**Ready-assembled front strut for a compact car**

**Who and why**
Garages replacing a worn MacPherson strut must compress the old spring to reuse it, which is slow and dangerous. They want the complete strut, with spring and top mount, ready to bolt in.

**Business**
- 50,000 a year
- Factory cost under €45
- Maker: a chassis-parts and damper shop. Its presses pull one way only, without side cams.

**Must fit**
- Body tower: sheet up to 4 mm, 88 mm opening, holes for three M10 studs on a 122 mm circle. Supply the nuts. At most 35 mm may stand above the tower face.
- Steering knuckle: 25 mm thick, two M14 bolts 70 mm apart, the upper 55 mm and the lower 52.5 mm from the strut's axis
- Upper bolt to tower face, extended: 535 ±3 mm
- Stroke: 165 ±3 mm
- Brake hose to SAE J1401, 10.5 mm thick, held about 115 mm above the upper bolt
- Nothing further than 130 mm from the axis
- At most 12.5 kg, filled

**Must do**
- Carry 3,800 N standing, 70 to 100 mm from full extension, at 20 to 26 N/mm
- Take a 4 g bump (15.2 kN) without a hard stop or touching coils
- Stop a 35 kg wheel that drops to full extension
- Bear 1 kN sideways at the top in hard cornering
- Damp at 0.3 m/s with 700 to 1,100 N extending and 200 to 400 N closing
- Steer at least 35° each way
- Work in salt, water and grit
- Keep a broken spring off the tyre

---

**What the loads ask**

A 4 g bump puts 15.2 kN through the strut. The spring can give only about 5.5 kN of that at full stroke, so a bump stop must supply the other 9.7 kN. At the other end, I estimate that a dropping 35 kg wheel pulls the rod with 10 to 14 kN. Cornering bends the rod, because the damper also holds the wheel upright.

**Design decisions**

1. **Twin-tube damper.** A single-tube damper would fit: at full stroke 59.5 mm is left between the rod's end and the cup's floor, enough for a 15 mm floating piston and 44.5 mm of gas. But its piston would slide in the outer tube itself, so the tube that gets welded would need a fine bore. The cost target settles it: a plain 52 x 2.5 outer tube takes the welds, and only a 32 mm inner tube is honed. The ring between them holds about 290 mL of oil and gas. Nitrogen at 5 bar rises to about 7.6 bar.

2. **Rod of 22 mm.** At full extension the rod stands 227 mm out of its bush to the mount. 1 kN there gives 227 N·m, or about 220 MPa in the rod. A 16 mm rod would see about 565 MPa. Piston band and bush are still 137 mm apart when extended, so the band carries about 1.7 kN. The groove for the rebound collar, 20.3 mm across and about 113 mm above the band, sees the most: about 240 MPa.

3. **Bore of 32 mm.** The area around the rod is 427 mm², so 900 N of rebound damping needs 21 bar. A 30 mm bore would raise every rebound pressure by about 30%. I estimate 116 bar in a free rebound from full bump and rate the tube at 120 bar: 12 x 16 / 1.5 = 128 MPa in its wall.

4. **Spring of 14 mm wire, 174 mm outside.** With 4.1 working turns of 160 mm mean diameter the formula gives 22.5 N/mm; I take 23 for loads. It is squeezed 75 mm when fitted, so it stays seated with 1,725 N at full droop. At full stroke the wire sees about 930 MPa, and the working coils stay at least 7 mm apart. Where they pass the smaller end coils, about 4 mm is left: 80 - 62 - 14. Wire of 15 mm would see only about 760 MPa, but the same rate would take 5.4 turns, which would end 1 to 2 mm apart, where EN 13906-1 asks for about 4 mm. Wire of 13 mm would be lighter, but at the same rate it would see about 1,150 MPa. The ends are wound smaller, so that the top coil sits on a 138 mm seat.

5. **Lower seat tilted and off centre.** A level, centred seat is simpler to press, but it does nothing against the side load. This seat is tilted 7° and set 6 mm toward the knuckle, so that the spring's force leans against the bending. Its raised rim on the wheel side catches a broken coil, and a 7 mm hole drains its bowl.

6. **Two load paths in the top mount.** If the spring also sat on the mount rubber, the rubber would carry the car all the time and sag. Instead the spring pushes through a thrust bearing, the ring plate and the mount plate against the tower. Only the rod hangs in rubber, on a 54 mm centre plate. That plate can't pass the 40 mm hole above it or the 30 mm hole below, so the rod stays captive if the rubber fails. The bearing also lets the strut steer.

7. **Soft ends to the stroke.** A 100 mm foam stop rides on the rod, carried by the boot. It starts to work after about 92 mm of stroke and is squeezed about 74 mm, against a striker cap of 3 mm sheet. In rebound, a collar swaged into the rod pushes a TPU bumper against the rod guide. The ring plate takes the blows at both ends, so it is 4.5 mm thick; at 3 mm its bending stress would be 2.25 times as high.

8. **Disc valves.** Three 3.5 mm passages run each way through the piston. Eight 0.3 mm discs resist rebound; a light check disc opens in compression. The oil that the rod displaces passes the base valve, whose six thin discs give the compression damping.

9. **Sealing.** The guide drains creeping oil back to the reserve, so the rod seal faces only gas pressure. A check lip keeps gas out of the cylinder. The boot and a dust lip keep grit off the rod.

10. **Knuckle bracket in two halves.** One sheet wrapped round the tube would need side cams. Two 3 mm halves come off a one-way press and are welded along the back. A 2.5 mm channel lines the ears, which leaves 25.4 mm for the 25 mm knuckle.

**Making 50,000 a year**

- Seats, plates, cup, cap and bracket halves: pressed sheet, with open walls and holes pierced after forming. S355 where strength rules, DC01 for the deep dome and cap, S235 for the brackets.
- Channel: progressive die.
- Pressings that get painted: tumbled before welding, which rounds their cut edges to about 0.5 mm.
- Piston, guide and base valve: pressed and sintered, so the passages run along the axis and cost no drilling. Only valve seats are ground; the guide's seat for its bush is bored and its oil return is drilled.
- Valve discs: cut from hardened strip and tumbled.
- Rod: C45, turned, induction hardened, ground, chromed and polished. Its ends have thread reliefs, and a 9 mm hexagon holds it while the nut is tightened.
- Spring: wound on a CNC coiler and powder coated.
- Rubber, foam and boot: moulded.
- Bought: bearing, guide bush, O-ring, garter and wave springs, nuts, washers, the piston's shim ring, valve bolt.

**Assembly**

1. Weld cup, channel, bracket halves, hose bracket and lower seat to the outer tube; leak test and paint before any rubber is near.
2. Swage the collar onto the rod, add the bumper, then build the piston and its discs on the rod's end.
3. Bolt the base valve's discs on, press on the pressure tube, fill it, insert the rod and press in the guide.
4. Meter oil into the outer tube, lower this cartridge in, add O-ring and seal, charge with gas and roll the tube's lip over.
5. Fit striker cap, lower isolator, bump stop and boot.
6. Close the rubber in the mount by pressing the studs through both plates.
7. Compress the spring in a fixture, add the upper seat with its bearing and isolator, then the mount, and tighten the rod nut.
8. Pack with three loose flange nuts.

**Check against the brief**

- Cost: not costed. The twin-tube layout, sintered valve parts, pressed sheet and stock bought parts serve it.
- Tower: met. Three M10 studs on 122 mm stand 20.5 mm proud, enough for 4 mm sheet and a 10 mm nut; the rod is highest, at 28.5 mm above the face, of 35 allowed. The dome is 86 mm across at its root, for the 88 mm opening.
- Knuckle: met by layout. The holes are 15 and 16 mm, 70 mm apart, at 55 and 52.5 mm from the axis. A gap of 25 mm would leave the knuckle no play, and paint would take a little of it, so the ears would have to spring open. I allow 0.1 mm for paint, 0.1 mm for the knuckle's tolerance and 0.2 mm for the pressing, which makes the gap 25.4 mm; the bolts draw the ears in.
- Extended length: 535 mm by layout. The spring's 1.7 kN also squeezes the mount rubber and the rebound bumper, which adds an estimated 1 to 3 mm, so to be tested. That could use up the brief's whole +3 mm; the collar's groove must then sit higher on the rod.
- Stroke: 166 mm by layout; the foam ends it, so to be tested. The same squeeze makes it 167 to 169 mm, against at most 168; a higher groove would mend this too.
- Hose: met. The bracket is centred 114 mm above the upper bolt, with a 14 mm hole and an 11 mm slot.
- Room: met. The lower seat reaches furthest, 117 mm of the 130.
- Mass: met, about 9.8 kg plus 0.3 kg of oil, against 12.5 kg.
- Standing load and rate: met by calculation, 22 to 23 N/mm, with 3,800 N at 80 to 90 mm. The gas bears about 225 N of it: 3,575 / 23 - 75 = 80.
- 4 g bump: to be tested. The foam's stiffness is an estimate. By layout the working coils stay at least 7 mm from each other and about 4 mm from the smaller end coils, but the wire sees about 930 MPa, and its fatigue life still has to be worked out. The foam also presses mostly on the cap's top inside the tube's 40 mm mouth, where the sheet is unsupported and may dish. At 3 mm its bending stress is 4/9 of what a 2 mm cap would see; whether it stays flat under the foam's 9.7 kN is to be tested.
- Wheel drop: to be tested. 14 kN gives 171 MPa in the rod's 10.2 mm thread relief. The collar bears on only 53 mm² in its groove, which gives about 264 MPa and is the weaker place. Soft C10C yields at about that, so the collar may need a stronger steel.
- Side load: met for a steady load only, at most about 240 MPa, in the rod's collar groove; normalised C45 yields at about 305. The groove's corners are drawn sharp, so its fatigue strength isn't shown.
- Damping: to be tested. I estimate 900 and 290 N. Above about 1.8 m/s in rebound the base valve refills the cylinder too slowly, by an estimated 8 to 12 mL. This stays open: its four 3 mm intake passages need more area.
- Steering: met; the bearing turns all round.
- Salt, water and grit: to be tested. Paint is thin on sharp cut edges, and they can cut a fitter's hands, so the pressings are tumbled before they are welded and painted, which costs one more operation.
- Broken spring: to be tested.

**Open points**

Besides the tests and changes above, three sums hold up the release:

- fatigue life of the 14 mm spring wire at about 930 MPa
- fatigue of the rod at its collar groove, with a radius in the corners
- factory cost, which must stay under €45

design.py (build123d, millimetres) builds the pieces and their assembly, and ends with product, the parts list, where each made piece names the folder of its shop programs. Its other words: bodies: what moves as one, the first standing still; joins: how the copies of a body hold; joints: a tree, each at 0 in the pose drawn; after: joints that move first; flexible: thin and springy; stops: copies that meet at the end of a range; followers: pushed along until they touch; springs: their two ends; order: each copy with the way it comes from, and how far; show: about six seconds of the product at work; stands: false if it is held, hung or bolted down; mounted: what a wall, door or bench holds; beside: lies by the product; bends: pressed aside as the other moves; part_of: the larger machine; seat: steadied by a rider; carries: the load of its use; yearly: how many are made in a year; spec: the ratings, loads, sizes and flows of such a product. Part 1 of 2:

FILE: design.py
"""MacPherson front strut: twin-tube gas damper, coil spring and top mount, fully extended."""
from math import atan, cos, radians, sin, tan

from build123d import *


STROKE, STEER = 166, 40
CORNER_LOAD, RIDE = 3800, 80  # the car's weight on one wheel in N, and how far it compresses the strut
UP = (Align.CENTER, Align.CENTER, Align.MIN)
DOWN = (Align.CENTER, Align.CENTER, Align.MAX)

# Outer tube and its ends
TUBE_D, TUBE_WALL, TUBE_Z = 52, 2.5, 22
TUBE_R, TUBE_IN = TUBE_D / 2, TUBE_D / 2 - TUBE_WALL
TUBE_TOP, TOP_BORE, LIP_D, LIP_ROUND = 431, 48, 40, 3  # bored for the rod guide and rolled over it
LIP_T = (TUBE_D - TOP_BORE) / 2
CUP_Z, CUP_H, CUP_T, CUP_BEND, CUP_PLAY = 14, 16, 2.5, 5, 0.3
CAP_H, CAP_T, CAP_HOLE, CAP_PLAY, CAP_FLANGE, CAP_BEND, VENT_D, VENTS = 47, 3, 24, 0.2, 70, 3.5, 10, 6
CRIMP_Z, CRIMP_W, CRIMP_DEEP = 396, 6, 0.5  # the groove that holds the cap

# Knuckle bracket; the knuckle face takes two M14 bolts
WRAP_T, CHANNEL_T, WRAP_PLAY = 3, 2.5, 0.05
KNUCKLE_W = 25.4  # between the ears: the knuckle's 25, with room for paint and tolerances
EAR_IN = KNUCKLE_W / 2 + CHANNEL_T
WRAP_R, EAR_OUT = TUBE_R + WRAP_PLAY + WRAP_T, EAR_IN + WRAP_T
BRACKET_TOP, CREASE_R = 147, 3
CHANNEL_FOOT, CHANNEL_TOE, TOE_ROUND = 11, -57.5, 8
EAR = [(-44, BRACKET_TOP, 20), (-71, 138, 8), (-71, 90, 14), (-64.5, 82, 8), (-64.5, 54, 10), (-70, 46, 14), (-70, 23, 14)]  # x, z, radius
BOLT_HOLES = [(-55, 101.5, 15), (-52.5, 31.5, 16)]  # x, z, diameter
SPOTS, SPOT_D, SPOT_DEEP = [(-55, 125), (-54, 82)], 10, 0.3
RIB_Z, RIB_LONG, RIB_ROOT, RIB_TIP, RIB_SLOPE, RIB_FLANK, RIB_ROUND = 65, 50, 42, 15, 13, 35, 5
FLARE_Z, FLARE_LEAN, FLARE_X = 19, 16, -23
FOOT = [(-60.5, 14, 4), (-60.5, 0, 2), (-45, 0, 10), (-26, 9, 20), (-2, 14, 20), (21, 14, 1.5), (21, FLARE_Z + 1, 0)]

# Hose bracket
HOSE_Z, HOSE_H, HOSE_T, HOSE_TURN, HOSE_WRAP, HOSE_REACH, HOSE_ROUND = 215.5, 41, 2.5, 13, 45, 63, 4
HOSE_DENT_AT, HOSE_DENT_D, HOSE_DENT_DEEP, HOSE_DENT_PITCH = 26, 8, 0.7, 20
HOSE_HOLE, HOSE_SLOT, HOSE_HOLE_AT = 14, 11, 49  # passes an SAE J1401 brake hose of 10.5 and seats its ferrule

# Spring: 23 N/mm, squeezed 75 between its seats, which is 1,730 N at full extension and 5,550 N at full stroke
WIRE, SPRING_FREE, SPRING_FITTED, BEDDED = 14, 349, 274, 0.2  # BEDDED: how far it sinks into the isolators
COIL_R, FOOT_COIL_R, TOP_COIL_R = 80, 62, 57
SEAT_X, SEAT_Z, SEAT_LEAN, SEAT_NOD, TOP_COIL_Z = -6, 345, 7, 2.5, 605
COILS = [  # turns from +x, radius, centre x, centre z, lean about y, nod about x
    (0.25, FOOT_COIL_R, SEAT_X, SEAT_Z, SEAT_LEAN, SEAT_NOD),
    (0.75, FOOT_COIL_R, SEAT_X, SEAT_Z, SEAT_LEAN, SEAT_NOD),
    (1, 64.5, SEAT_X, 347, SEAT_LEAN, SEAT_NOD),
    (1.25, COIL_R, -4, 352, 6.5, 4.5),
    (1.5, COIL_R, -14.5, 373, 7, 2),
    (2.5, COIL_R, -6.5, 440, 6, 1.5),
    (3.95, COIL_R, -1.5, 537.5, 5.5, 1.5),
    (4.7, COIL_R, 0, 588, 3.5, 2),
    (5.15, TOP_COIL_R, 0, TOP_COIL_Z - 0.5, 0, 0),
    (5.35, TOP_COIL_R, 0, TOP_COIL_Z, 0, 0),
    (5.8, TOP_COIL_R, 0, TOP_COIL_Z, 0, 0)]
SEAT_PLANE = Pos(SEAT_X, 0) * Rot(0, SEAT_LEAN, 0) * Rot(SEAT_NOD, 0, 0)

# Lower seat and isolator; heights, except COLLAR_Z, from the middle of the spring's foot coil
SEAT_T, SEAT_BEND, COLLAR_Z, COLLAR_PLAY = 3, 4, 306, 0.15
TRACK, TRACK_IN, TRACK_OUT, BOWL, BOWL_R = -10, 51, 73, -25, 43
PAN_X, PAN_Z, PAN_LEAN, PAN_NOD, PAN_R, PAN_FLOOR_R = -24, -15, 5, 1.5, 93, 82
RIM_FROM, RIM_ARC, RIM_ENDS, SEAT_CUT = 110, 167, [(-26, -100), (-120, 100)], 48
DRAIN_W, DRAIN_ENDS = 16, [(-90, 22), (-82, -30)]
SUMP_D, SUMP_R, SUMP_ANGLE = 7, 34, -70  # drains the bowl on its low side
PAD_TOP, PAD_R, LUG_ANGLE, LUG_W, LUG_T, LUG_H = -5, 76, 264, 20, 8, 11
PEG_D, PEG_L, PEG_GRIP, PEG_ANGLES = 8, 6, 0.2, (120, 240)

# Upper seat, isolator and bearing
UPPER_Z, UPPER_T, UPPER_R, UPPER_BORE, UPPER_SKIRT, UPPER_BEND = 621, 3, 69, 77, 20, 7.5
BAND_R, BAND_Z, SKIRT_R = 70.5, 608.5, 48
SKIRT_GRIP = 0.8
BEARING_BORE, BEARING_D, BEARING_H, PILOT_TIGHT = 60, 100, 8, 0.05

# Top mount; the tower face has three M10 studs on PCD 122
RING_T, RING_EDGE, RING_DISH, DISH_IN, DISH_OUT, DISH_BEND, RING_HOLE = 4.5, 10, 3, 28, 33, 4, 30
RING_Z = UPPER_Z + BEARING_H
PLATE_Z, PLATE_T, PLATE_EDGE, PLATE_BOW = RING_Z + RING_T, 3, 15, 10
DOME_D, DOME_H, DOME_ROUND, DOME_ROOT = 78, 24, 12, 4
DOME_HOLE = 40
MOUNT_TURN = 6
STUD_PCD, STUD_D, STUD_PITCH, STUD_L, STUD_HEAD_D, STUD_HEAD_H, STUD_HEAD_ROUND = 122, 10, 1.5, 28, 18.5, 4, 3
# The knurl is drawn as its blank; rolling raises its teeth to 10.9, and they cut into both plates
KNURL_D, KNURL_L, STUD_HOLE = 10.6, 8, 10.5
CENTRE_Z, CENTRE_D, CENTRE_T, CENTRE_HOLE, RUBBER_BORE, RUBBER_SQUEEZE = 638, 54, 5, 12.2, 38, 1.5
NUT_X, NUT_PITCH = 58.5, 29.5

# Rod
ROD_D, ROD_PLAY, ROD_TOP, HEX_AF, HEX_L = 22, 0.1, 665, 9, 6  # the chrome takes 0.04 of the play
STEM_D, SPIGOT_D, SPIGOT_L, ROD_PITCH, PISTON_SHOULDER = 12, 10, 38, 1.25, 280
RELIEF_W, RELIEF_DEEP, THREAD_LEAD = 2, 0.9, 0.75
ROD_NUT, PISTON_NUT = (18, 10.8, 14.4), (16, 8.4, 11.4)  # across flats, thread and overall height
ROD_R = (ROD_D - ROD_PLAY) / 2

BUMP_TOP, BUMP_D, BUMP_WAIST = 560, 47, 36
BUMP_H, BUMP_PLAY, BOOT_WALL = 100, 0.3, 1
LOBE_Z, LOBE_PITCH, LOBE_H, LOBE_WAIST, LOBES = 506, 19, 7, 39, 3  # inside the boot
NECK_Z, NECK_D, NECK_RISE, SLEEVE_H = 519, 35, 3.5, 14
BOOT_Z, BOOT_BEND, CUFF_D, CREST_D, ROOT_D = 384, 1.5, 70, 79, 65
FOLDS, FOLD_PITCH, FOLD_Z, SHOULDER_D = 9, 12, 400, 73
LEDGE_D, LEDGE_T, BARB_D = 65, 0.8, 66

# Inside the damper: 320 mL of oil under nitrogen at 5 bar, which the rod's volume raises to 7.6.
# Damping is about 900 N in rebound and 290 N in compression at 0.3 m/s, and 2,400 N and 850 N at 1 m/s.
BORE, INNER_WALL, TIGHT, LEAD, LEAD_L = 32, 1.5, 0.04, 0.4, 1.5  # LEAD: the lead-in of each press fit
COVER_D, COVER_T, COVER_HOLE = 47.6, 3, 30
GUIDE_H, GUIDE_SPIGOT, GUIDE_PLAY, GUIDE_BORE, BUSH_D, BUSH_L, BUSH_TIGHT = 20, 8, 0.15, 24, 25, 15, 0.05
ORING_BORE, ORING_CORD, ORING_ROOM = 43.5, 2.5, 3.4  # ORING_ROOM: the legs of its triangular groove
SEAL_D, SEAL_H, SEAL_LIP, SEAL_SKIN, DUST_H, CHECK_LIP_R = 37.5, 7, 0.4, 1, 4.5, 16
GARTER_R, GARTER_Z, GARTER_CORD, GARTER_BEDDED = 13.5, -4, 1.6, 0.1
RETURN_D, RETURN_Z, FLUTE_X, FLUTE_W = 2, 14.5, 23, 4
REBOUND_D, REBOUND_H = 30, 10
STOP_BORE, STOP_FLANGE, STOP_H, STOP_WALL, GROOVE_W, GROOVE_DEEP = 22.2, 3, 9, 2, 3, 0.8
PISTON_D, PISTON_H, PISTON_BAND_H, PISTON_BAND_T, PISTON_PLAY = 28, 16, 10, 1, 0.04
BAND_LIP_H, BAND_LIP_T, BAND_LIP_FLARE = 3, 0.5, 0.1
PORT_R, PORT_D, PORTS, INLET_W, INLET_DEEP, BLEED_W, BLEED_DEEP = 10.5, 3.5, 3, 5, 2, 1.5, 0.5
POCKET_R, POCKET_W, POCKET_ARC, POCKET_DEEP = 10.75, 4.2, 50, 0.8
DISC_T, DISC_PLAY, REBOUND_DISCS, SHIM_T = 0.3, 0.15, 8, 0.5
CHECK_SHIM_D, CHECK_T, WAVE_D, WAVE_BORE, WAVE_T, WAVE_H, WAVE_FREE = 15, 0.5, 18.6, 15.3, 0.15, 1, 1.3
FOOT_H, FOOT_IN, FOOT_GAP, VALVE_FLANGE, VALVE_H, BOLT_D = 9, 12.5, 10, 3, 9, 6
INNER_PORT_R, INNER_PORTS, OUTER_PORT_R, OUTER_PORTS, VALVE_PORT_D, GALLERY_W, GALLERY_DEEP = 7.5, 6, 12.5, 4, 3, 3.6, 1
INTAKE_D, INTAKE_T, BASE_DISC_D, BASE_DISC_T, BASE_DISCS, BASE_SHIM_D, BASE_SHIM_T = 30, 0.3, 21, 0.2, 6, 9, 0.2
WASHER_T, BASE_WASHER_T, BOLT_L, BOLT_PLAIN = 2, 1.6, 30, 12

COVER_Z = TUBE_TOP - LIP_T - COVER_T
GUIDE_Z = COVER_Z - GUIDE_H
TOP_BORE_Z = GUIDE_Z - 2
SEAL_FLOOR = GUIDE_H - SEAL_H
ORING_R = (ORING_BORE + ORING_CORD) / 2
REBOUND_Z = GUIDE_Z - GUIDE_SPIGOT - REBOUND_H
GROOVE_Z = REBOUND_Z - STOP_H
VALVE_Z = CUP_Z + CUP_T + FOOT_H
INNER_Z = VALVE_Z + VALVE_FLANGE
RIDGE_D = BORE - PISTON_PLAY - 2 * PISTON_BAND_T
BAND_SEAT = (PISTON_H - PISTON_BAND_H) / 2
ROD_Z = PISTON_SHOULDER - SPIGOT_L
CHECK_SHIM_T = CHECK_T + WAVE_H
PISTON_Z = PISTON_SHOULDER - WASHER_T - CHECK_SHIM_T - PISTON_H
STACK_Z = PISTON_Z - REBOUND_DISCS * DISC_T
NUT_Z = STACK_Z - SHIM_T - WASHER_T
STEM_PLAIN, SPIGOT_PLAIN = CENTRE_T - RELIEF_W, PISTON_SHOULDER - NUT_Z - WASHER_T / 2  # each plain seat centres the last piece under its nut


def polar(r, angle):
    return r * cos(radians(angle)), r * sin(radians(angle))


def outline(corners):
    """A face through corners (x, y) or (x, y, radius)."""
    with BuildSketch() as shape:
        with BuildLine():
            Polyline(*[c[:2] for c in corners], close=True)
        make_face()
        for x, y, *r in corners:
            if r and r[0]:
                fillet(vertices().sort_by_distance((x, y, 0))[0], r[0])
    return shape.sketch


def turned(*corners):
    """A half section through corners (r, z) or (r, z, radius), revolved about z."""
    with BuildPart() as part:
        with BuildSketch(Plane.XZ):
            add(outline(corners))
        revolve(axis=Axis.Z)
    return part.part


def ring(outside, bore, high):
    with BuildPart() as part:
        with BuildSketch():
            Circle(outside / 2)
            Circle(bore / 2, mode=Mode.SUBTRACT)
        extrude(amount=high)
    return part.part


def strip(points, t, radius):
    """The section of a sheet that lies t thick to the right of a line with rounded bends."""
    with BuildSketch() as shape:
        with BuildLine():
            FilletPolyline(*points, radius=radius)
            offset(amount=t, side=Side.RIGHT)
        make_face()
    return shape.sketch


def drawn(points, t, radius):
    with BuildPart() as shell:
        with BuildSketch(Plane.XZ):
            add(strip(points, t, radius))
        revolve(axis=Axis.Z)
    return shell.part


# ---- Welded body ----
# The beads of the welds at the seat's collar and the bracket's top are left to the welder
# Tumbling rounds the cut edges of the painted pressings to 0.5, which is not drawn

def tube_wall(*top):
    step = TOP_BORE_Z - TUBE_Z
    with BuildPart() as tube:
        add(turned((TOP_BORE / 2, step), (TUBE_IN, step - 1), (TUBE_IN, 0), (TUBE_R, 0), *top))
        with Locations((0, 0, CRIMP_Z - CRIMP_W / 2 - TUBE_Z)):
            add(ring(TUBE_D, TUBE_D - 2 * CRIMP_DEEP, CRIMP_W), mode=Mode.SUBTRACT)
    return tube.part


def make_outer_tube():
    top = TUBE_TOP - TUBE_Z
    return tube_wall((TUBE_R, top, LIP_ROUND), (LIP_D / 2, top), (LIP_D / 2, top - LIP_T), (TOP_BORE / 2, top - LIP_T))


CUP_LINE = [(0, CUP_T), (TUBE_IN - CUP_T - CUP_PLAY / 2, CUP_T), (TUBE_IN - CUP_T - CUP_PLAY / 2, CUP_H)]


def make_base_cup():
    return drawn(CUP_LINE, CUP_T, CUP_BEND)


def bracket_form(t):
    """The solid behind the front half of the knuckle bracket, t under its outer face."""
    r, ear, low, high = WRAP_R - t, EAR_OUT - t, -10, BRACKET_TOP + 10
    fold = t * tan(radians(22.5))
    with BuildPart() as form:
        with BuildSketch(Plane.XY.offset(low)):
            Circle(r)
            Rectangle(90, 2 * ear, align=(Align.MAX, Align.CENTER))
            fillet(vertices().filter_by(lambda v: -40 < v.X < -5), CREASE_R + t)
        extrude(amount=high - low)
        with BuildSketch(Plane.XZ.rotated((0, 0, -RIB_SLOPE)).offset(r - 0.2)):
            side = t * tan(radians(90 - RIB_FLANK) / 2)
            with Locations((0, RIB_Z)):
                add(outline([(-RIB_LONG, -RIB_TIP / 2 + side), (0, -RIB_ROOT / 2 + side), (0, RIB_ROOT / 2 - side), (-RIB_LONG, RIB_TIP / 2 - side)]))
        rib = extrude(amount=-12, taper=-RIB_FLANK, mode=Mode.PRIVATE)
        crest = rib.faces().sort_by(Axis.Y)[0]
        add(rib.fillet(RIB_ROUND - t, crest.edges().sort_by(SortBy.LENGTH)[-2:]))
        with Locations((0, 0, FLARE_Z - fold)):
            Cone(r + 30, r, 30, align=DOWN)
        with BuildSketch(Plane.YZ.rotated((0, -FLARE_LEAN, 0)).moved(Location((FLARE_X, 0, FLARE_Z))).offset(16 - t)):
            Polygon((-ear, -fold), (-ear - 30, -fold - 30), (0, -fold - 30), (0, -fold), align=None)
        extrude(amount=-90)
    return form.part


BRACKET_OUTLINE = [(40, FLARE_Z + 1), (40, BRACKET_TOP), *EAR, *FOOT]


def make_front_bracket():
    with BuildPart() as half:
        add(bracket_form(0))
        add(bracket_form(WRAP_T), mode=Mode.SUBTRACT)
        with BuildSketch(Plane.XZ):
            add(outline(BRACKET_OUTLINE))
            for x, z, d in BOLT_HOLES:
                with Locations((x, z)):
                    Circle(d / 2, mode=Mode.SUBTRACT)
        extrude(amount=50, mode=Mode.INTERSECT)
        with BuildSketch(Plane.XZ.offset(EAR_OUT)):
            with Locations(*SPOTS):
                Circle(SPOT_D / 2)
        extrude(amount=-SPOT_DEEP, mode=Mode.SUBTRACT)
    return half.part


def make_rear_bracket():
    return make_front_bracket().mirror(Plane.XZ)


CHANNEL_OUTLINE = [(0, CHANNEL_FOOT), (0, BRACKET_TOP), *EAR, (CHANNEL_TOE, CHANNEL_FOOT, TOE_ROUND)]


def make_inner_channel():
    web = -TUBE_R - CHANNEL_T
    with BuildPart() as channel:
        with BuildSketch():
            add(strip([(-80, -KNUCKLE_W / 2), (web, -KNUCKLE_W / 2), (web, KNUCKLE_W / 2), (-80, KNUCKLE_W / 2)], CHANNEL_T, CHANNEL_T))
        extrude(amount=BRACKET_TOP)
        with BuildSketch(Plane.XZ):
            add(outline(CHANNEL_OUTLINE))
            for x, z, d in BOLT_HOLES:
                with Locations((x, z)):
                    Circle(d / 2, mode=Mode.SUBTRACT)
        extrude(amount=EAR_OUT, both=True, mode=Mode.INTERSECT)
    return channel.part


def hose_section(wrap, reach):
    """A foot that lies on the tube, and a leg along -y."""
    with BuildSketch() as shape:
        with BuildLine():
            foot = CenterArc((0, 0), TUBE_R + HOSE_T, 270 - wrap, wrap)
            Line(foot @ 1, (0, -reach))
            fillet(vertices().sort_by_distance(foot @ 1)[0], HOSE_T)
            offset(amount=HOSE_T, side=Side.LEFT)
        make_face()
    return shape.sketch


def make_hose_bracket():
    with BuildPart() as bracket:
        extrude(hose_section(HOSE_WRAP, HOSE_REACH), amount=HOSE_H / 2, both=True)
        fillet(edges().filter_by(Axis.X).group_by(Axis.Y)[0], HOSE_ROUND)
        with BuildSketch(Plane.XZ):
            with Locations((polar(TUBE_R + HOSE_T, 270 - HOSE_WRAP)[0], 0)):
                RectangleRounded(TUBE_D, HOSE_H, HOSE_ROUND, align=(Align.MIN, Align.CENTER))
        extrude(amount=HOSE_REACH, mode=Mode.INTERSECT)
        with BuildSketch(Plane.YZ):
            with Locations((-HOSE_HOLE_AT, 0)):
                Circle(HOSE_HOLE / 2)
                Rectangle(HOSE_REACH, HOSE_SLOT, align=(Align.MAX, Align.CENTER))
        extrude(amount=HOSE_T, mode=Mode.SUBTRACT)
        add(hose_dents(), mode=Mode.SUBTRACT)
    return bracket.part


def hose_dents():
    with BuildPart() as dents:
        with Locations(Plane.XZ.rotated((0, 0, -HOSE_DENT_AT)).offset(TUBE_R + HOSE_T - HOSE_DENT_DEEP)):
            with GridLocations(0, HOSE_DENT_PITCH, 1, 2):
                Cone(HOSE_DENT_D / 2 - HOSE_DENT_DEEP, HOSE_DENT_D / 2, HOSE_DENT_DEEP, align=UP)
    return dents.part


def seat_form(t):
    """The solid under the lower seat, t below its upper face: spring track and bowl, catch pan, and collar."""
    track = [(10, BOWL), (BOWL_R, BOWL, SEAT_BEND), (TRACK_IN, TRACK, SEAT_BEND + SEAT_T), (TRACK_OUT, TRACK, SEAT_BEND + SEAT_T), (TRACK_OUT + 25, TRACK - 30)]
    rim = [(PAN_FLOOR_R - 6, 0), (PAN_FLOOR_R, 0, SEAT_BEND), (PAN_FLOOR_R + 25, 18)]
    pan = Pos(PAN_X, 0, PAN_Z) * Rot(0, PAN_LEAN, 0) * Rot(PAN_NOD, 0, 0)

    def under(line, arc):
        with BuildPart() as solid:
            with BuildSketch(Plane.XZ):
                add(outline([*line, (line[-1][0], -70), (line[0][0], -70)]))
                offset(amount=-t)
            revolve(axis=Axis.Z, revolution_arc=arc)
        return solid.part

    with BuildPart() as form:
        add(SEAT_PLANE * under(track, 360))
        add(pan * Pos(SEAT_X - PAN_X, 0, -t - 40) * ring(260, 2 * FOOT_COIL_R, 40))
        fillet(faces().filter_by(pan.z_axis).sort_by(pan.z_axis)[-1].inner_wires()[0].edges(), SEAT_BEND + t)
        add(pan * Rot(0, 0, RIM_FROM + t) * under(rim, RIM_ARC - 2 * t))
        Cylinder(TUBE_R + COLLAR_PLAY + t, 200, mode=Mode.SUBTRACT)
        bore = faces().filter_by(GeomType.CYLINDER).sort_by_distance((0, 0, 0))[0]
        fillet(bore.edges().filter_by(GeomType.ELLIPSE).sort_by(Axis.Z)[-1], SEAT_T + 2 - t)
    return form.part


PEGS = [polar(FOOT_COIL_R, angle) for angle in PEG_ANGLES]


def seat_outline():
    with BuildSketch() as shape:
        with Locations((PAN_X, 0)):
            Circle(PAN_R)
        Polygon(RIM_ENDS[0], (0, 0), RIM_ENDS[1], (-140, 0), (-120, -100), align=None, mode=Mode.INTERSECT)
        with Locations((SEAT_X, 0)):
            Circle(TRACK_OUT - 2)
        with Locations((SEAT_CUT, 0)):
            Rectangle(50, 200, align=(Align.MIN, Align.CENTER), mode=Mode.SUBTRACT)
        fillet(vertices().filter_by(lambda v: v.X != 0), 4)
    return shape.sketch

def make_lower_seat():
    with BuildPart() as seat:
        add(seat_form(0))
        add(seat_form(SEAT_T), mode=Mode.SUBTRACT)
        with BuildSketch(Plane.XY.offset(COLLAR_Z - SEAT_Z)):
            add(seat_outline())
            SlotCenterPoint((Vector(DRAIN_ENDS[0]) + DRAIN_ENDS[1]) / 2, DRAIN_ENDS[0], DRAIN_W, mode=Mode.SUBTRACT)
            with Locations(polar(SUMP_R, SUMP_ANGLE)):
                Circle(SUMP_D / 2, mode=Mode.SUBTRACT)
        extrude(amount=80, mode=Mode.INTERSECT)
        with Locations(SEAT_PLANE), Locations(*PEGS):
            Cylinder(PEG_D / 2, 40, mode=Mode.SUBTRACT)
    return seat.part


# ---- Spring and its seats ----

def wire_point(turn):
    a, b = next((a, b) for a, b in zip(COILS, COILS[1:]) if turn <= b[0] or b is COILS[-1])
    r, x, z, lean, nod = (p + (q - p) * (turn - a[0]) / (b[0] - a[0]) for p, q in zip(a[1:], b[1:]))
    return Vector(x, 0, z - SEAT_Z) + Vector(polar(r, 360 * turn)).rotate(Axis.X, nod).rotate(Axis.Y, lean)


def spring_path():
    first, last = COILS[0][0], COILS[-1][0]
    steps = round(8 * (last - first))
    ways = [(wire_point(end + 0.01) - wire_point(end - 0.01)).normalized() for end in (first, last)]
    with BuildLine() as path:
        Spline(*[wire_point(first + (last - first) * k / steps) for k in range(steps + 1)], tangents=ways, tangent_scalars=(1, 1))
    return path.line.edge()

def make_coil_spring():
    path = spring_path()
    with BuildPart() as spring:
        with BuildSketch(Plane(path @ 0, z_dir=path % 0)):
            Circle(WIRE / 2)
        sweep(path=path, is_frenet=True)
    return spring.part


def make_lower_isolator():
    with BuildPart() as pad:
        add(turned((TRACK_IN - 2, PAD_TOP, 1), (PAD_R, PAD_TOP, 1), (PAD_R, TRACK, 1), (TRACK_IN - 2, TRACK, 1)))
        with BuildSketch(Plane.XY.offset(TRACK)):  # the lug that keeps the coil in its groove
            with Locations(Rot(0, 0, LUG_ANGLE) * Pos(PAD_R - 2, 0)):
                RectangleRounded(LUG_T, LUG_W, 2)
        extrude(amount=LUG_H)
        fillet(faces().sort_by(Axis.Z)[-1].edges(), 1.5)
        Torus(FOOT_COIL_R, WIRE / 2 - BEDDED, mode=Mode.SUBTRACT)
        with BuildSketch(Plane.XY.offset(TRACK)):  # the stop for the wire's end
            with Locations(Rot(0, 0, 360 * COILS[0][0]) * Pos(FOOT_COIL_R, -LUG_T / 2)):
                RectangleRounded(WIRE + 2, LUG_T, 2)
        extrude(amount=LUG_H + 3)
        with Locations(*[(x, y, TRACK) for x, y in PEGS]):
            Cylinder(PEG_D / 2 + PEG_GRIP, PEG_L, align=DOWN)
        split(bisect_by=Plane.YZ.offset(SEAT_CUT - SEAT_X), keep=Keep.BOTTOM)
    return pad.part


UPPER_LINE = [(UPPER_BORE / 2, -UPPER_SKIRT), (UPPER_BORE / 2, 0), (UPPER_R, 0)]


def make_upper_seat():
    return drawn(UPPER_LINE, UPPER_T, UPPER_BEND)


def make_upper_isolator():
    top, bore, band = UPPER_Z - UPPER_T - TOP_COIL_Z, UPPER_BORE / 2 + UPPER_T - SKIRT_GRIP, BAND_Z - TOP_COIL_Z
    foot = UPPER_Z - UPPER_SKIRT - TOP_COIL_Z
    with BuildPart() as pad:
        add(turned((bore, foot), (SKIRT_R, foot, 1), (SKIRT_R + 1, band), (BAND_R, band, 1.5), (BAND_R, top, 1), (bore, top, UPPER_BEND - UPPER_T)))
        Torus(TOP_COIL_R, WIRE / 2 - BEDDED, mode=Mode.SUBTRACT)
        with BuildSketch(Plane.XY.offset(top - 1)):  # the stop for the wire's end
            with Locations(Rot(0, 0, 360 * COILS[-1][0]) * Pos(TOP_COIL_R - 1, LUG_T / 2)):
                RectangleRounded(WIRE + 4, LUG_T, 2)
        extrude(amount=-LUG_H - 3)
    return pad.part


def make_bearing_base():
    pilot, r, mid = (UPPER_BORE + PILOT_TIGHT) / 2, BEARING_D / 2 - 2.1, BEARING_H / 2
    return turned((pilot - 2, -10), (pilot, -10), (pilot, 0, UPPER_BEND - PILOT_TIGHT / 2), (r, 0), (r, mid), (pilot - 2, mid))


def make_bearing_cap():
    """Its cone centres on the dish of the ring plate."""
    r, bore, mid, slope = BEARING_D / 2, BEARING_BORE / 2, BEARING_H / 2, RING_DISH / (DISH_OUT - DISH_IN)
    knee = DISH_OUT + RING_T * tan(atan(slope) / 2) + 0.1
    return turned((bore, mid), (r - 2, mid), (r - 2, 1), (r, 1), (r, BEARING_H, 1), (knee, BEARING_H, DISH_BEND), (bore, BEARING_H - slope * (knee - bore)))


# ---- Top mount ----

STUDS = [polar(STUD_PCD / 2, 90 + MOUNT_TURN + 120 * k) for k in range(3)]
RING_LINE = [(0, RING_T - RING_DISH), (DISH_IN, RING_T - RING_DISH), (DISH_OUT, RING_T), (STUD_PCD, RING_T)]
RING_BENDS = [DISH_BEND, DISH_BEND + RING_T]


def plate_outline(edge):
    with BuildSketch() as shape:
        with BuildLine():
            for k in range(3):
                SagittaArc(STUDS[k - 1], STUDS[k], -PLATE_BOW)
        make_face()
        offset(amount=edge)
    return shape.sketch


def plate_form(t):
    """The solid under the mount plate, t below its upper face: a flared rim and the dome."""
    top = PLATE_T - t
    with BuildPart() as form:
        with BuildSketch(Plane.XY.offset(top)):
            add(plate_outline(PLATE_EDGE - 2 - t * tan(radians(22.5))))
        extrude(amount=-12, taper=-45)
        fillet(faces().sort_by(Axis.Z)[-1].edges(), 6 - t)
        with Locations((0, 0, top)):
            Cylinder(DOME_D / 2 - t, DOME_H - PLATE_T, align=UP)
        circles = edges().filter_by(GeomType.CIRCLE).filter_by(lambda e: abs(e.radius - DOME_D / 2 + t) < 0.01).sort_by(Axis.Z)
        fillet(circles[0], DOME_ROOT + t)
        fillet(edges().sort_by(Axis.Z)[-1], DOME_ROUND - t)
    return form.part


def trimmed(form, edge, centre_hole):
    with BuildPart() as plate:
        add(form)
        with BuildSketch():
            add(plate_outline(edge))
            Circle(centre_hole / 2, mode=Mode.SUBTRACT)
            with Locations(*STUDS):
                Circle(STUD_HOLE / 2, mode=Mode.SUBTRACT)
        extrude(amount=2 * DOME_H, both=True, mode=Mode.INTERSECT)
    return plate.part


def make_mount_plate():
    return trimmed(plate_form(0) - plate_form(PLATE_T), PLATE_EDGE, DOME_HOLE)


def make_ring_plate():
    """It takes the blows at both ends of the stroke. The studs are pressed through both plates, and so shut the rubber in."""
    return trimmed(drawn(RING_LINE, RING_T, RING_BENDS), RING_EDGE, RING_HOLE)


def make_centre_plate():
    return ring(CENTRE_D, CENTRE_HOLE, CENTRE_T)


def make_mount_rubber():
    """Drawn as moulded: the plates squeeze it by a tenth."""
    r, foot = DOME_D / 2 - PLATE_T, PLATE_Z - RING_DISH - RUBBER_SQUEEZE - CENTRE_Z
    top = PLATE_Z + DOME_H - PLATE_T + RUBBER_SQUEEZE - CENTRE_Z
    with BuildPart() as rubber:
        add(turned((RUBBER_BORE / 2 + 1, foot), (DISH_IN, foot, DISH_BEND), (DISH_OUT, foot + RING_DISH), (r, foot + RING_DISH + RUBBER_SQUEEZE + 2),
                   (r, top, DOME_ROUND - PLATE_T), (RUBBER_BORE / 2 + 2, top), (RUBBER_BORE / 2, CENTRE_T), (RUBBER_BORE / 2, 0)))
        add(make_centre_plate(), mode=Mode.SUBTRACT)
    return rubber.part


def make_stud():
    r, head = STUD_D / 2, STUD_HEAD_D / 2
    return turned((0, -STUD_HEAD_H), (head, -STUD_HEAD_H, STUD_HEAD_ROUND), (head, 0, 0.4), (KNURL_D / 2, 0), (KNURL_D / 2, KNURL_L - 0.6),
                  (r, KNURL_L), (r, STUD_L - 1), (r - 1, STUD_L), (0, STUD_L))


# ---- Rod, bump stop and boot ----

def threaded_end(d, plain, length):
    """From the shoulder outward: a plain seat, the thread's relief, and the thread with its chamfer."""
    r = d / 2
    return [(r, 0), (r, plain), (r - RELIEF_DEEP, plain), (r - RELIEF_DEEP, plain + RELIEF_W), (r, plain + RELIEF_W), (r, length - THREAD_LEAD), (r - THREAD_LEAD, length), (0, length)]


def make_rod():
    low, high, top = SPIGOT_L, CENTRE_Z - ROD_Z, ROD_TOP - ROD_Z
    spigot = [(r, low - z) for r, z in threaded_end(SPIGOT_D, SPIGOT_PLAIN, SPIGOT_L)]
    stem = [(r, high + z) for r, z in threaded_end(STEM_D, STEM_PLAIN, top - HEX_L - high)]
    with BuildPart() as rod:
        add(turned(*reversed(spigot), (ROD_R - 0.5, low), (ROD_R, low + 0.5), (ROD_R, high - 3), (ROD_R - 1, high), *stem))
        with Locations((0, 0, GROOVE_Z - ROD_Z)):
            add(ring(ROD_D, 2 * (ROD_R - GROOVE_DEEP), GROOVE_W), mode=Mode.SUBTRACT)
        with BuildSketch(Plane.XY.offset(top)):
            RegularPolygon(HEX_AF / 2, 6, major_radius=False, rotation=30)
        extrude(amount=-HEX_L)
    return rod.part


BUMP_BORE = [(ROD_R + 1, -BUMP_H), (ROD_R + 0.8, -15), (ROD_R + BUMP_PLAY / 2 + 0.1, -12), (ROD_R + BUMP_PLAY / 2, 0)]


def make_bump_stop():
    r, waist, neck, groove = BUMP_D / 2, BUMP_WAIST / 2, NECK_Z - BUMP_TOP, NECK_D / 2 - BOOT_WALL
    lobe = [(LOBE_WAIST / 2, LOBE_PITCH / 2, 3), (r, LOBE_H / 2, 3), (r, -LOBE_H / 2, 3)]
    lobes = [(x, LOBE_Z - BUMP_TOP - k * LOBE_PITCH + z, blend) for k in range(LOBES) for x, z, blend in lobe]
    return turned((r - 3, 0, 2), (r, -5, 3), (r, -15, 5), (waist, -22), (waist, neck + NECK_RISE), (groove - 0.5, neck, 1), (waist + 1, neck - 2.5, 1),
                  *lobes[1:], (r - 2, -BUMP_H, 2), *BUMP_BORE)


def boot_line():
    """The boot's outside, from the cuff up to the collar on the bump stop."""
    first, neck, collar = FOLD_Z - BOOT_Z, NECK_Z - BOOT_Z, BUMP_WAIST / 2 + BOOT_WALL
    last = first + (FOLDS - 1) * FOLD_PITCH
    folds = [((ROOT_D if k % 2 else CREST_D) / 2, first + k * FOLD_PITCH / 2) for k in range(2 * FOLDS - 1)]
    return [(CUFF_D / 2, 0), (SHOULDER_D / 2 + 0.9, 3), (CUFF_D / 2, 6), (CUFF_D / 2, first - 4.5), *folds, (SHOULDER_D / 2, last + 3), (SHOULDER_D / 2, last + 12),
            (NECK_D / 2 - 1.5, neck), (collar, neck + NECK_RISE), (collar, neck + SLEEVE_H)]


def make_boot():
    """The cuff snaps over the cap's flange, which lies between a barb and a ledge that bears the push of the folds."""
    ledge, cuff, seat = TUBE_TOP + CAP_T + FLANGE_Z - BOOT_Z, CUFF_D / 2, CAP_FLANGE / 2
    barb = ledge - CAP_T
    with BuildPart() as boot:
        add(drawn(boot_line()[::-1], BOOT_WALL, BOOT_BEND))
        add(turned((cuff - 0.2, 0.3), (cuff + 1.4, ledge - CAP_T / 2), (cuff - 0.1, ledge + LEDGE_T + 0.4), (LEDGE_D / 2, ledge + LEDGE_T), (LEDGE_D / 2, ledge),
                   (seat, ledge), (seat, barb), (BARB_D / 2, barb), (BARB_D / 2, barb - 0.3)))
    return boot.part


CAP_R, FLANGE_Z = TUBE_R + CAP_PLAY / 2 + CAP_T, CAP_T / 2 - CAP_H
CAP_LINE = [(CAP_HOLE / 2, 0), (CAP_R, 0), (CAP_R, FLANGE_Z), (CAP_FLANGE / 2, FLANGE_Z)]
CAP_BENDS = [LIP_ROUND + CAP_T, CAP_BEND]


def striker_cap(bead=()):
    """The flange snaps into the cuff of the boot, which breathes through the notches."""
    with BuildPart() as cap:
        add(drawn([*CAP_LINE[:2], *bead, *CAP_LINE[2:]], CAP_T, [CAP_BENDS[0], *[CAP_BEND] * (len(bead) + 1)]))
        with PolarLocations(CAP_FLANGE / 2 + 0.5, VENTS):
            Hole(VENT_D / 2)
    return cap.part


def make_striker_cap():
    z, floor = CRIMP_Z - TUBE_TOP - CAP_T, TUBE_R - CRIMP_DEEP + CAP_T
    return striker_cap([(CAP_R, z + CRIMP_W / 2.2), (floor, z + CRIMP_W / 6), (floor, z - CRIMP_W / 6), (CAP_R, z - CRIMP_W / 2.2)])


# ---- Inside the damper ----

def make_pressure_tube():
    r, out, length = BORE / 2, BORE / 2 + INNER_WALL, GUIDE_Z - INNER_Z
    return turned((r + LEAD, 0), (out, 0), (out, length), (r + LEAD, length), (r, length - LEAD_L), (r, LEAD_L))


def guide_blank():
    """Its chamfer wedges the O-ring against cover and tube, so that all of the porous guide lies inside the sealed room."""
    r, spigot, rim, foot = (TOP_BORE - GUIDE_PLAY) / 2, (BORE + TIGHT) / 2, TOP_BORE / 2 - ORING_ROOM, -GUIDE_SPIGOT
    chamfer = r - 0.2 - rim
    with BuildPart() as guide:
        add(turned((GUIDE_BORE / 2, foot + LEAD_L), (BUSH_D / 2, foot + LEAD_L), (BUSH_D / 2 + LEAD, foot), (spigot - LEAD, foot),
                   (spigot, foot + LEAD_L), (spigot, 0), (r, 0), (r, GUIDE_H - chamfer), (rim + chamfer, GUIDE_H - chamfer), (rim, GUIDE_H),
                   (SEAL_D / 2, GUIDE_H), (SEAL_D / 2, SEAL_FLOOR), (GUIDE_BORE / 2, SEAL_FLOOR)))
        with Locations((FLUTE_X, 0, 0)):
            Box(5, FLUTE_W, GUIDE_H, align=(Align.MIN, Align.CENTER, Align.MIN), mode=Mode.SUBTRACT)
    return guide.part


def make_rod_guide():
    """Oil that passes the bush fills the seal's pocket, lifts the check lip, and runs back to the reserve through a cross hole and a flute."""
    with BuildPart() as guide:
        add(guide_blank())
        with Locations((0, 0, -GUIDE_SPIGOT)):
            Cylinder(BUSH_D / 2, BUSH_L, align=UP, mode=Mode.SUBTRACT)
        with Locations(Plane.YZ.offset(FLUTE_X)), Locations((0, RETURN_Z)):
            Hole(RETURN_D / 2, FLUTE_X - CHECK_LIP_R)
    return guide.part


def make_seal_cover():
    return ring(COVER_D, COVER_HOLE, COVER_T)


def make_rod_seal():
    """Vulcanised onto the cover, and drawn as moulded: a dust lip above, a sprung oil lip below, and a check lip that keeps the gas out of the guide."""
    r, hole, top, lip, floor = ROD_R, COVER_HOLE / 2, COVER_T + SEAL_SKIN, CHECK_LIP_R, -SEAL_H - SEAL_LIP
    dust_lip = [(r + 0.9, 2), (r - SEAL_LIP, DUST_H - 0.5), (r, DUST_H), (r + 0.8, DUST_H), (r + 2.5, COVER_T - 0.2, 0.5), (hole - 0.7, top)]
    bond = [(hole + 2, top), (hole + 2.2, COVER_T), (hole, COVER_T), (hole, 0), (lip + 1.2, 0)]
    check_lip = [(lip + 1.1, GARTER_Z), (lip + 2.3, floor + 0.4), (lip + 1.4, floor), (lip, GARTER_Z - 0.3), (lip, -SEAL_SKIN, 0.5)]
    oil_lip = [(GARTER_R, -SEAL_SKIN, 0.5), (GARTER_R - 0.4, GARTER_Z + 1.5), (GARTER_R + 0.2, GARTER_Z - 1), (GARTER_R, GARTER_Z - 1.8),
               (r + 0.8, GARTER_Z - 1.8), (r - SEAL_LIP, GARTER_Z - 0.4), (r + 0.6, -1.5)]
    with BuildPart() as seal:
        add(turned(*dust_lip, *bond, *check_lip, *oil_lip))
        with Locations((0, 0, GARTER_Z)):
            Torus(GARTER_R, GARTER_CORD / 2 - GARTER_BEDDED, mode=Mode.SUBTRACT)
    return seal.part


def make_rebound_bumper():
    r, bore = REBOUND_D / 2, ROD_R - 0.3
    return turned((bore + 0.2, 0), (r - 0.5, 0), (r, REBOUND_H / 2 - 1.5), (r, REBOUND_H / 2 + 1.5),
                  (r - 0.5, REBOUND_H), (bore + 0.2, REBOUND_H), (bore, REBOUND_H / 2))


def make_rebound_collar():
    r, neck, out = STOP_BORE / 2, ROD_R - GROOVE_DEEP, STOP_BORE / 2 + STOP_WALL
    return turned((r, 0), (REBOUND_D / 2, 0), (REBOUND_D / 2, -STOP_FLANGE), (out, -STOP_FLANGE), (out, GROOVE_W - STOP_H + 1), (neck + STOP_WALL, GROOVE_W - STOP_H),
                  (neck + STOP_WALL, -STOP_H), (neck, -STOP_H), (neck, GROOVE_W - STOP_H), (r, GROOVE_W - STOP_H))


def channel(start, end, width, deep):
    """A radial channel along x, sunk below z = 0, with drafted flanks."""
    with BuildPart() as cut:
        with BuildSketch(Plane.XY.offset(-deep)):
            SlotCenterPoint(((start + end) / 2, 0), (end, 0), width)
        extrude(amount=deep + 1, taper=-10)
    return cut.part


def pocket():
    """A kidney round a passage's mouth, which spreads the oil's pressure under the disc."""
    with BuildPart() as cut:
        with BuildSketch(Plane.XY.offset(-POCKET_DEEP)):
            SlotArc(CenterArc((0, 0), POCKET_R, -POCKET_ARC / 2, POCKET_ARC, mode=Mode.PRIVATE), POCKET_W)
        extrude(amount=POCKET_DEEP + 1, taper=-10)
    return cut.part


def make_piston(stock=0):
    """Three passages are fed from above and shut by the rebound discs; three are fed from below and shut by the check disc."""
    face = channel(PORT_R, PISTON_D, INLET_W, INLET_DEEP) + Rot(0, 0, 180 / PORTS) * pocket()
    with BuildPart() as piston:
        add(Pos(0, 0, -stock) * ring(PISTON_D, SPIGOT_D + DISC_PLAY, PISTON_H + 2 * stock))
        add(Pos(0, 0, BAND_SEAT + PISTON_BAND_T) * ring(RIDGE_D, PISTON_D, PISTON_BAND_H - 2 * PISTON_BAND_T))
        with PolarLocations(PORT_R, 2 * PORTS):
            Hole(PORT_D / 2)
        with PolarLocations(0, PORTS):
            add(Pos(0, 0, PISTON_H) * face, mode=Mode.SUBTRACT)
            add(Rot(0, 180, 0) * face, mode=Mode.SUBTRACT)
        add(Rot(180, 0, 0) * channel(POCKET_R, PISTON_D, BLEED_W, BLEED_DEEP), mode=Mode.SUBTRACT)
    return piston.part


def make_piston_band():
    """A sleeve hot-formed over the piston's ridge; its lip is drawn free, and the oil's pressure in rebound adds to its spring against the bore."""
    root, ridge, t, high = PISTON_D / 2, RIDGE_D / 2, PISTON_BAND_T, PISTON_BAND_H
    land, tip = ridge + t, ridge + t + BAND_LIP_FLARE
    return turned((root, 0), (land, 0, t), (land, high), (tip, high + BAND_LIP_H), (tip - BAND_LIP_T, high + BAND_LIP_H), (land - BAND_LIP_T, high),
                  (root, high), (root, high - t), (ridge, high - t), (ridge, t), (root, t))


def make_piston_disc():
    return ring(PISTON_D, SPIGOT_D + DISC_PLAY, DISC_T)


def make_check_shim():
    """It carries the nut's clamp past the check disc, which floats round it."""
    return ring(CHECK_SHIM_D, SPIGOT_D + DISC_PLAY, CHECK_SHIM_T)


def make_check_disc():
    """It lifts at 0.1 bar, by up to 0.85, against its wave spring."""
    return ring(PISTON_D, CHECK_SHIM_D + DISC_PLAY, CHECK_T)


def gallery(r):
    """A ring groove, sunk below z = 0, with drafted flanks."""
    a, b = r - GALLERY_W / 2, r + GALLERY_W / 2
    return turned((a + 0.2, -GALLERY_DEEP), (b - 0.2, -GALLERY_DEEP), (b + 0.2, GALLERY_DEEP), (a - 0.2, GALLERY_DEEP))

def make_base_valve(stock=0):
    """The inner passages are shut from below by the base discs, the outer ones from above by the intake disc."""
    bore, foot, flange, spigot = BOLT_D / 2 + 0.1, BORE / 2 - 0.1, BORE / 2 + INNER_WALL, (BORE + TIGHT) / 2
    with BuildPart() as valve:
        add(turned((bore, 0), (FOOT_IN, 0), (FOOT_IN, -FOOT_H), (foot, -FOOT_H), (foot, 0), (flange, 0), (flange, VALVE_FLANGE),
                   (spigot, VALVE_FLANGE), (spigot, VALVE_H - LEAD_L), (spigot - LEAD, VALVE_H + stock), (bore, VALVE_H + stock)))
        with Locations((0, 0, VALVE_H)):
            add([gallery(INNER_PORT_R), gallery(OUTER_PORT_R)], mode=Mode.SUBTRACT)
        add(Rot(180, 0, 0) * gallery(INNER_PORT_R), mode=Mode.SUBTRACT)
        with PolarLocations(OUTER_PORT_R, OUTER_PORTS):
            Box(FOOT_GAP, FOOT_GAP, FOOT_H, align=DOWN, mode=Mode.SUBTRACT)
            Hole(VALVE_PORT_D / 2)
        with PolarLocations(INNER_PORT_R, INNER_PORTS):
            Hole(VALVE_PORT_D / 2)
        add(Rot(180, 0, 0) * channel(INNER_PORT_R, OUTER_PORT_R, BLEED_W, BLEED_DEEP), mode=Mode.SUBTRACT)
    return valve.part


def make_intake_disc():
    """Its windows lie outside the washer that clamps it, open to the oil that the rod displaces."""
    with BuildPart() as disc:
        add(ring(INTAKE_D, BOLT_D + DISC_PLAY, INTAKE_T))
        with PolarLocations(INNER_PORT_R, INNER_PORTS):
            Hole(VALVE_PORT_D / 2)
    return disc.part


def make_base_disc():
    return ring(BASE_DISC_D, BOLT_D + DISC_PLAY, BASE_DISC_T)


def make_base_shim():
    """The base discs bend over its edge, and lie on the large washer at 1,100 MPa."""
    return ring(BASE_SHIM_D, BOLT_D + DISC_PLAY, BASE_SHIM_T)

# ---- Bought parts ----

def hexagon(af, high, bore=0):
    with BuildPart() as part:
        with BuildSketch():
            RegularPolygon(af / 2, 6, major_radius=False)
            if bore:
                Circle(bore / 2, mode=Mode.SUBTRACT)
        extrude(amount=high)
        Cone(0.475 * af + 1.73 * high, 0.475 * af, high, align=UP, mode=Mode.INTERSECT)
    return part.part


def make_flange_nut():
    with BuildPart() as nut:
        add(hexagon(15, 10, STUD_D))
        add(turned((STUD_D / 2, 0), (10.9, 0), (10.9, 1.5), (7.5, 3), (STUD_D / 2, 3)))
    return nut.part


def make_lock_nut(d, af, hexagon_h, high):
    with BuildPart() as nut:
        add(hexagon(af, hexagon_h, d))
        add(turned((d / 2, 0), (0.47 * af, 0), (0.47 * af, hexagon_h), (0.4 * af, high), (d / 2, high)))
    return nut.part


def make_valve_bolt():
    with BuildPart() as bolt:
        add(hexagon(10, 4))
        Cylinder(BOLT_D / 2, BOLT_L, align=DOWN)
    return bolt.part


def torus(r, cord):
    with BuildPart() as part:
        Torus(r, cord / 2)
    return part.part


def make_check_spring():
    """Three waves, WAVE_FREE high when free, and thin enough to spring back from flat."""
    rise = (WAVE_H - WAVE_T) / 2
    rims = [Edge.make_spline([(*polar(d / 2, a), rise + rise * cos(radians(3 * a))) for a in range(0, 360, 10)], periodic=True) for d in (WAVE_BORE, WAVE_D)]
    with BuildPart() as spring:
        extrude(Face.make_surface_from_curves(*rims), amount=WAVE_T, dir=(0, 0, 1))
    return spring.part


if __name__ == "__main__":
    stud, nut, piston_disc, base_disc = make_stud(), make_flange_nut(), make_piston_disc(), make_base_disc()
    piston_washer = ring(20, 10.5, WASHER_T)
    check_z, intake_z, base_z = PISTON_Z + PISTON_H, VALVE_Z + VALVE_H, VALVE_Z - BASE_DISCS * BASE_DISC_T
    head_z, washer_z = base_z - BASE_SHIM_T - BASE_WASHER_T, intake_z + INTAKE_T
    assembly = Compound(children=[
        Pos(0, 0, TUBE_Z) * make_outer_tube(),  # Outer tube-1
        Pos(0, 0, CUP_Z) * make_base_cup(),  # Base cup-1
        make_front_bracket(),  # Front bracket-1
        make_rear_bracket(),  # Rear bracket-1
        make_inner_channel(),  # Inner channel-1
        Pos(0, 0, HOSE_Z) * Rot(0, 0, HOSE_TURN) * make_hose_bracket(),  # Hose bracket-1
        Pos(0, 0, SEAT_Z) * make_lower_seat(),  # Lower seat-1
        Pos(0, 0, VALVE_Z) * make_base_valve(),  # Base valve-1
        Pos(0, 0, intake_z) * make_intake_disc(),  # Intake disc-1
        *[Pos(0, 0, VALVE_Z - k * BASE_DISC_T) * base_disc for k in range(1, BASE_DISCS + 1)],  # Base disc
        Pos(0, 0, base_z - BASE_SHIM_T) * make_base_shim(),  # Base shim-1
        Pos(0, 0, head_z) * ring(18, 6.4, BASE_WASHER_T),  # Base washer-1
        Pos(0, 0, washer_z) * ring(12, 6.4, BASE_WASHER_T),  # Intake washer-1
        Pos(0, 0, head_z) * Rot(180, 0, 0) * make_valve_bolt(),  # Valve bolt-1
        Pos(0, 0, washer_z + BASE_WASHER_T) * make_lock_nut(BOLT_D, 10, 5.2, 7),  # Valve nut-1
        Pos(0, 0, INNER_Z) * make_pressure_tube(),  # Pressure tube-1
        Pos(0, 0, ROD_Z) * make_rod(),  # Rod-1
        Pos(0, 0, REBOUND_Z) * make_rebound_collar(),  # Rebound collar-1
        Pos(0, 0, REBOUND_Z) * make_rebound_bumper(),  # Rebound bumper-1
        Pos(0, 0, PISTON_Z) * make_piston(),  # Piston-1
        Pos(0, 0, PISTON_Z + BAND_SEAT) * make_piston_band(),  # Piston band-1
        *[Pos(0, 0, PISTON_Z - k * DISC_T) * piston_disc for k in range(1, REBOUND_DISCS + 1)],  # Piston disc
        Pos(0, 0, check_z) * make_check_shim(),  # Check shim-1
        Pos(0, 0, check_z) * make_check_disc(),  # Check disc-1
        Pos(0, 0, check_z + CHECK_T) * make_check_spring(),  # Check spring-1
        Pos(0, 0, STACK_Z - SHIM_T) * ring(16, SPIGOT_D + 0.06, SHIM_T),  # Piston shim-1
        *[Pos(0, 0, z) * piston_washer for z in (PISTON_SHOULDER - WASHER_T, NUT_Z)],  # Piston washer
        Pos(0, 0, NUT_Z) * Rot(180, 0, 0) * make_lock_nut(SPIGOT_D, *PISTON_NUT),  # Piston nut-1
        Pos(0, 0, GUIDE_Z) * make_rod_guide(),  # Rod guide-1
        Pos(0, 0, GUIDE_Z - GUIDE_SPIGOT) * ring(BUSH_D + BUSH_TIGHT, ROD_D, BUSH_L),  # Guide bush-1
        Pos(0, 0, COVER_Z) * make_rod_seal(),  # Rod seal-1
        Pos(0, 0, COVER_Z + GARTER_Z) * torus(GARTER_R, GARTER_CORD),  # Garter spring-1
        Pos(0, 0, COVER_Z + ORING_R - TOP_BORE / 2) * torus(ORING_R, ORING_CORD),  # O-ring-1
        Pos(0, 0, COVER_Z) * make_seal_cover(),  # Seal cover-1
        Pos(0, 0, TUBE_TOP + CAP_T) * make_striker_cap(),  # Striker cap-1
        Pos(0, 0, BUMP_TOP) * make_bump_stop(),  # Bump stop-1
        Pos(0, 0, BOOT_Z) * make_boot(),  # Boot-1
        Pos(0, 0, SEAT_Z) * SEAT_PLANE * make_lower_isolator(),  # Lower isolator-1
        Pos(0, 0, SEAT_Z) * make_coil_spring(),  # Coil spring-1
        Pos(0, 0, TOP_COIL_Z) * make_upper_isolator(),  # Upper isolator-1
        Pos(0, 0, UPPER_Z) * make_upper_seat(),  # Upper seat-1
        Pos(0, 0, UPPER_Z) * make_bearing_base(),  # Bearing base-1
        Pos(0, 0, UPPER_Z) * make_bearing_cap(),  # Bearing cap-1
        Pos(0, 0, RING_Z) * make_ring_plate(),  # Ring plate-1
        Pos(0, 0, PLATE_Z) * make_mount_plate(),  # Mount plate-1
        Pos(0, 0, CENTRE_Z) * make_mount_rubber(),  # Mount rubber-1
        Pos(0, 0, CENTRE_Z) * make_centre_plate(),  # Centre plate-1
        *[Pos(x, y, RING_Z) * stud for x, y in STUDS],  # Stud
        Pos(0, 0, CENTRE_Z + CENTRE_T) * make_lock_nut(STEM_D, *ROD_NUT),  # Rod nut-1
        *[Pos(NUT_X + k * NUT_PITCH, 0, 0) * Rot(0, 0, 30) * nut for k in range(3)],  # Flange nut
    ])


def made(name, material, finish, **more):
    return {name: {"folder": name.lower().replace(" ", "_"), "material": material, "finish": finish, **more}}


def thread(male, d, pitch, start, end):
    return {"male": male, "d": d, "pitch": pitch, "from": [0, 0, start], "to": [0, 0, end]}


def lock_nut(d, sizes):
    return {"bought": f"nylon-insert lock nut M{d}x{ROD_PITCH}, class 10, ISO 10512", "material": "steel, class 10", "finish": "zinc steel",
            "threads": [thread(False, d, ROD_PITCH, 0, sizes[1])]}


def put(way, travel, *copies):
    """One step of assembly for each copy."""
    return [{"put": [copy], "from": way, "travel": travel} for copy in copies]


def group(name, first, *steps):
    return {"group": name, "steps": [{"put": [first]}, *steps]}


DEEP, MILD, STRONG, BLACK, RUBBER = "steel DC01", "mild steel S235", "structural steel S355", "black paint", "black rubber"
ABOVE, BELOW = [0, 0, 1], [0, 0, -1]
NUTS = [f"Flange nut-{k}" for k in (1, 2, 3)]
REBOUND_STACK = [f"Piston disc-{k + 1}" for k in range(REBOUND_DISCS)]
BASE_BELOW = [*[f"Base disc-{k + 1}" for k in range(BASE_DISCS)], "Base shim-1", "Base washer-1", "Valve bolt-1"]
BASE_ABOVE = ["Intake disc-1", "Intake washer-1", "Valve nut-1"]
WELDED = ["Outer tube-1", "Base cup-1", "Inner channel-1", "Front bracket-1", "Rear bracket-1", "Hose bracket-1", "Lower seat-1"]
BEARING = {"bought": "strut top thrust ball bearing 60 x 100 x 8, sealed, 25 kN", "material": "bearing steel in PA6-GF30", "finish": "black plastic"}
BUMP_SINK = STROKE - (RING_Z - RING_DISH - BUMP_TOP)  # its head toward the cap: the foam above the boot's neck gives 30 of it, the folds 70

product = {
    "name": "Front suspension strut",
    "yearly": 50000,
    "pieces": {
        **made("Outer tube", STRONG, BLACK, set=True),
        **made("Base cup", STRONG, BLACK),
        **made("Front bracket", MILD, BLACK),
        **made("Rear bracket", MILD, BLACK),
        **made("Inner channel", MILD, BLACK),
        **made("Hose bracket", MILD, BLACK),
        **made("Lower seat", STRONG, BLACK),
        **made("Base valve", "sintered steel", "steel"),
        **made("Intake disc", "spring steel", "steel", flexible=True),
        **made("Base disc", "spring steel", "steel", flexible=True),
        **made("Base shim", "spring steel", "steel"),
        **made("Pressure tube", STRONG, "steel"),
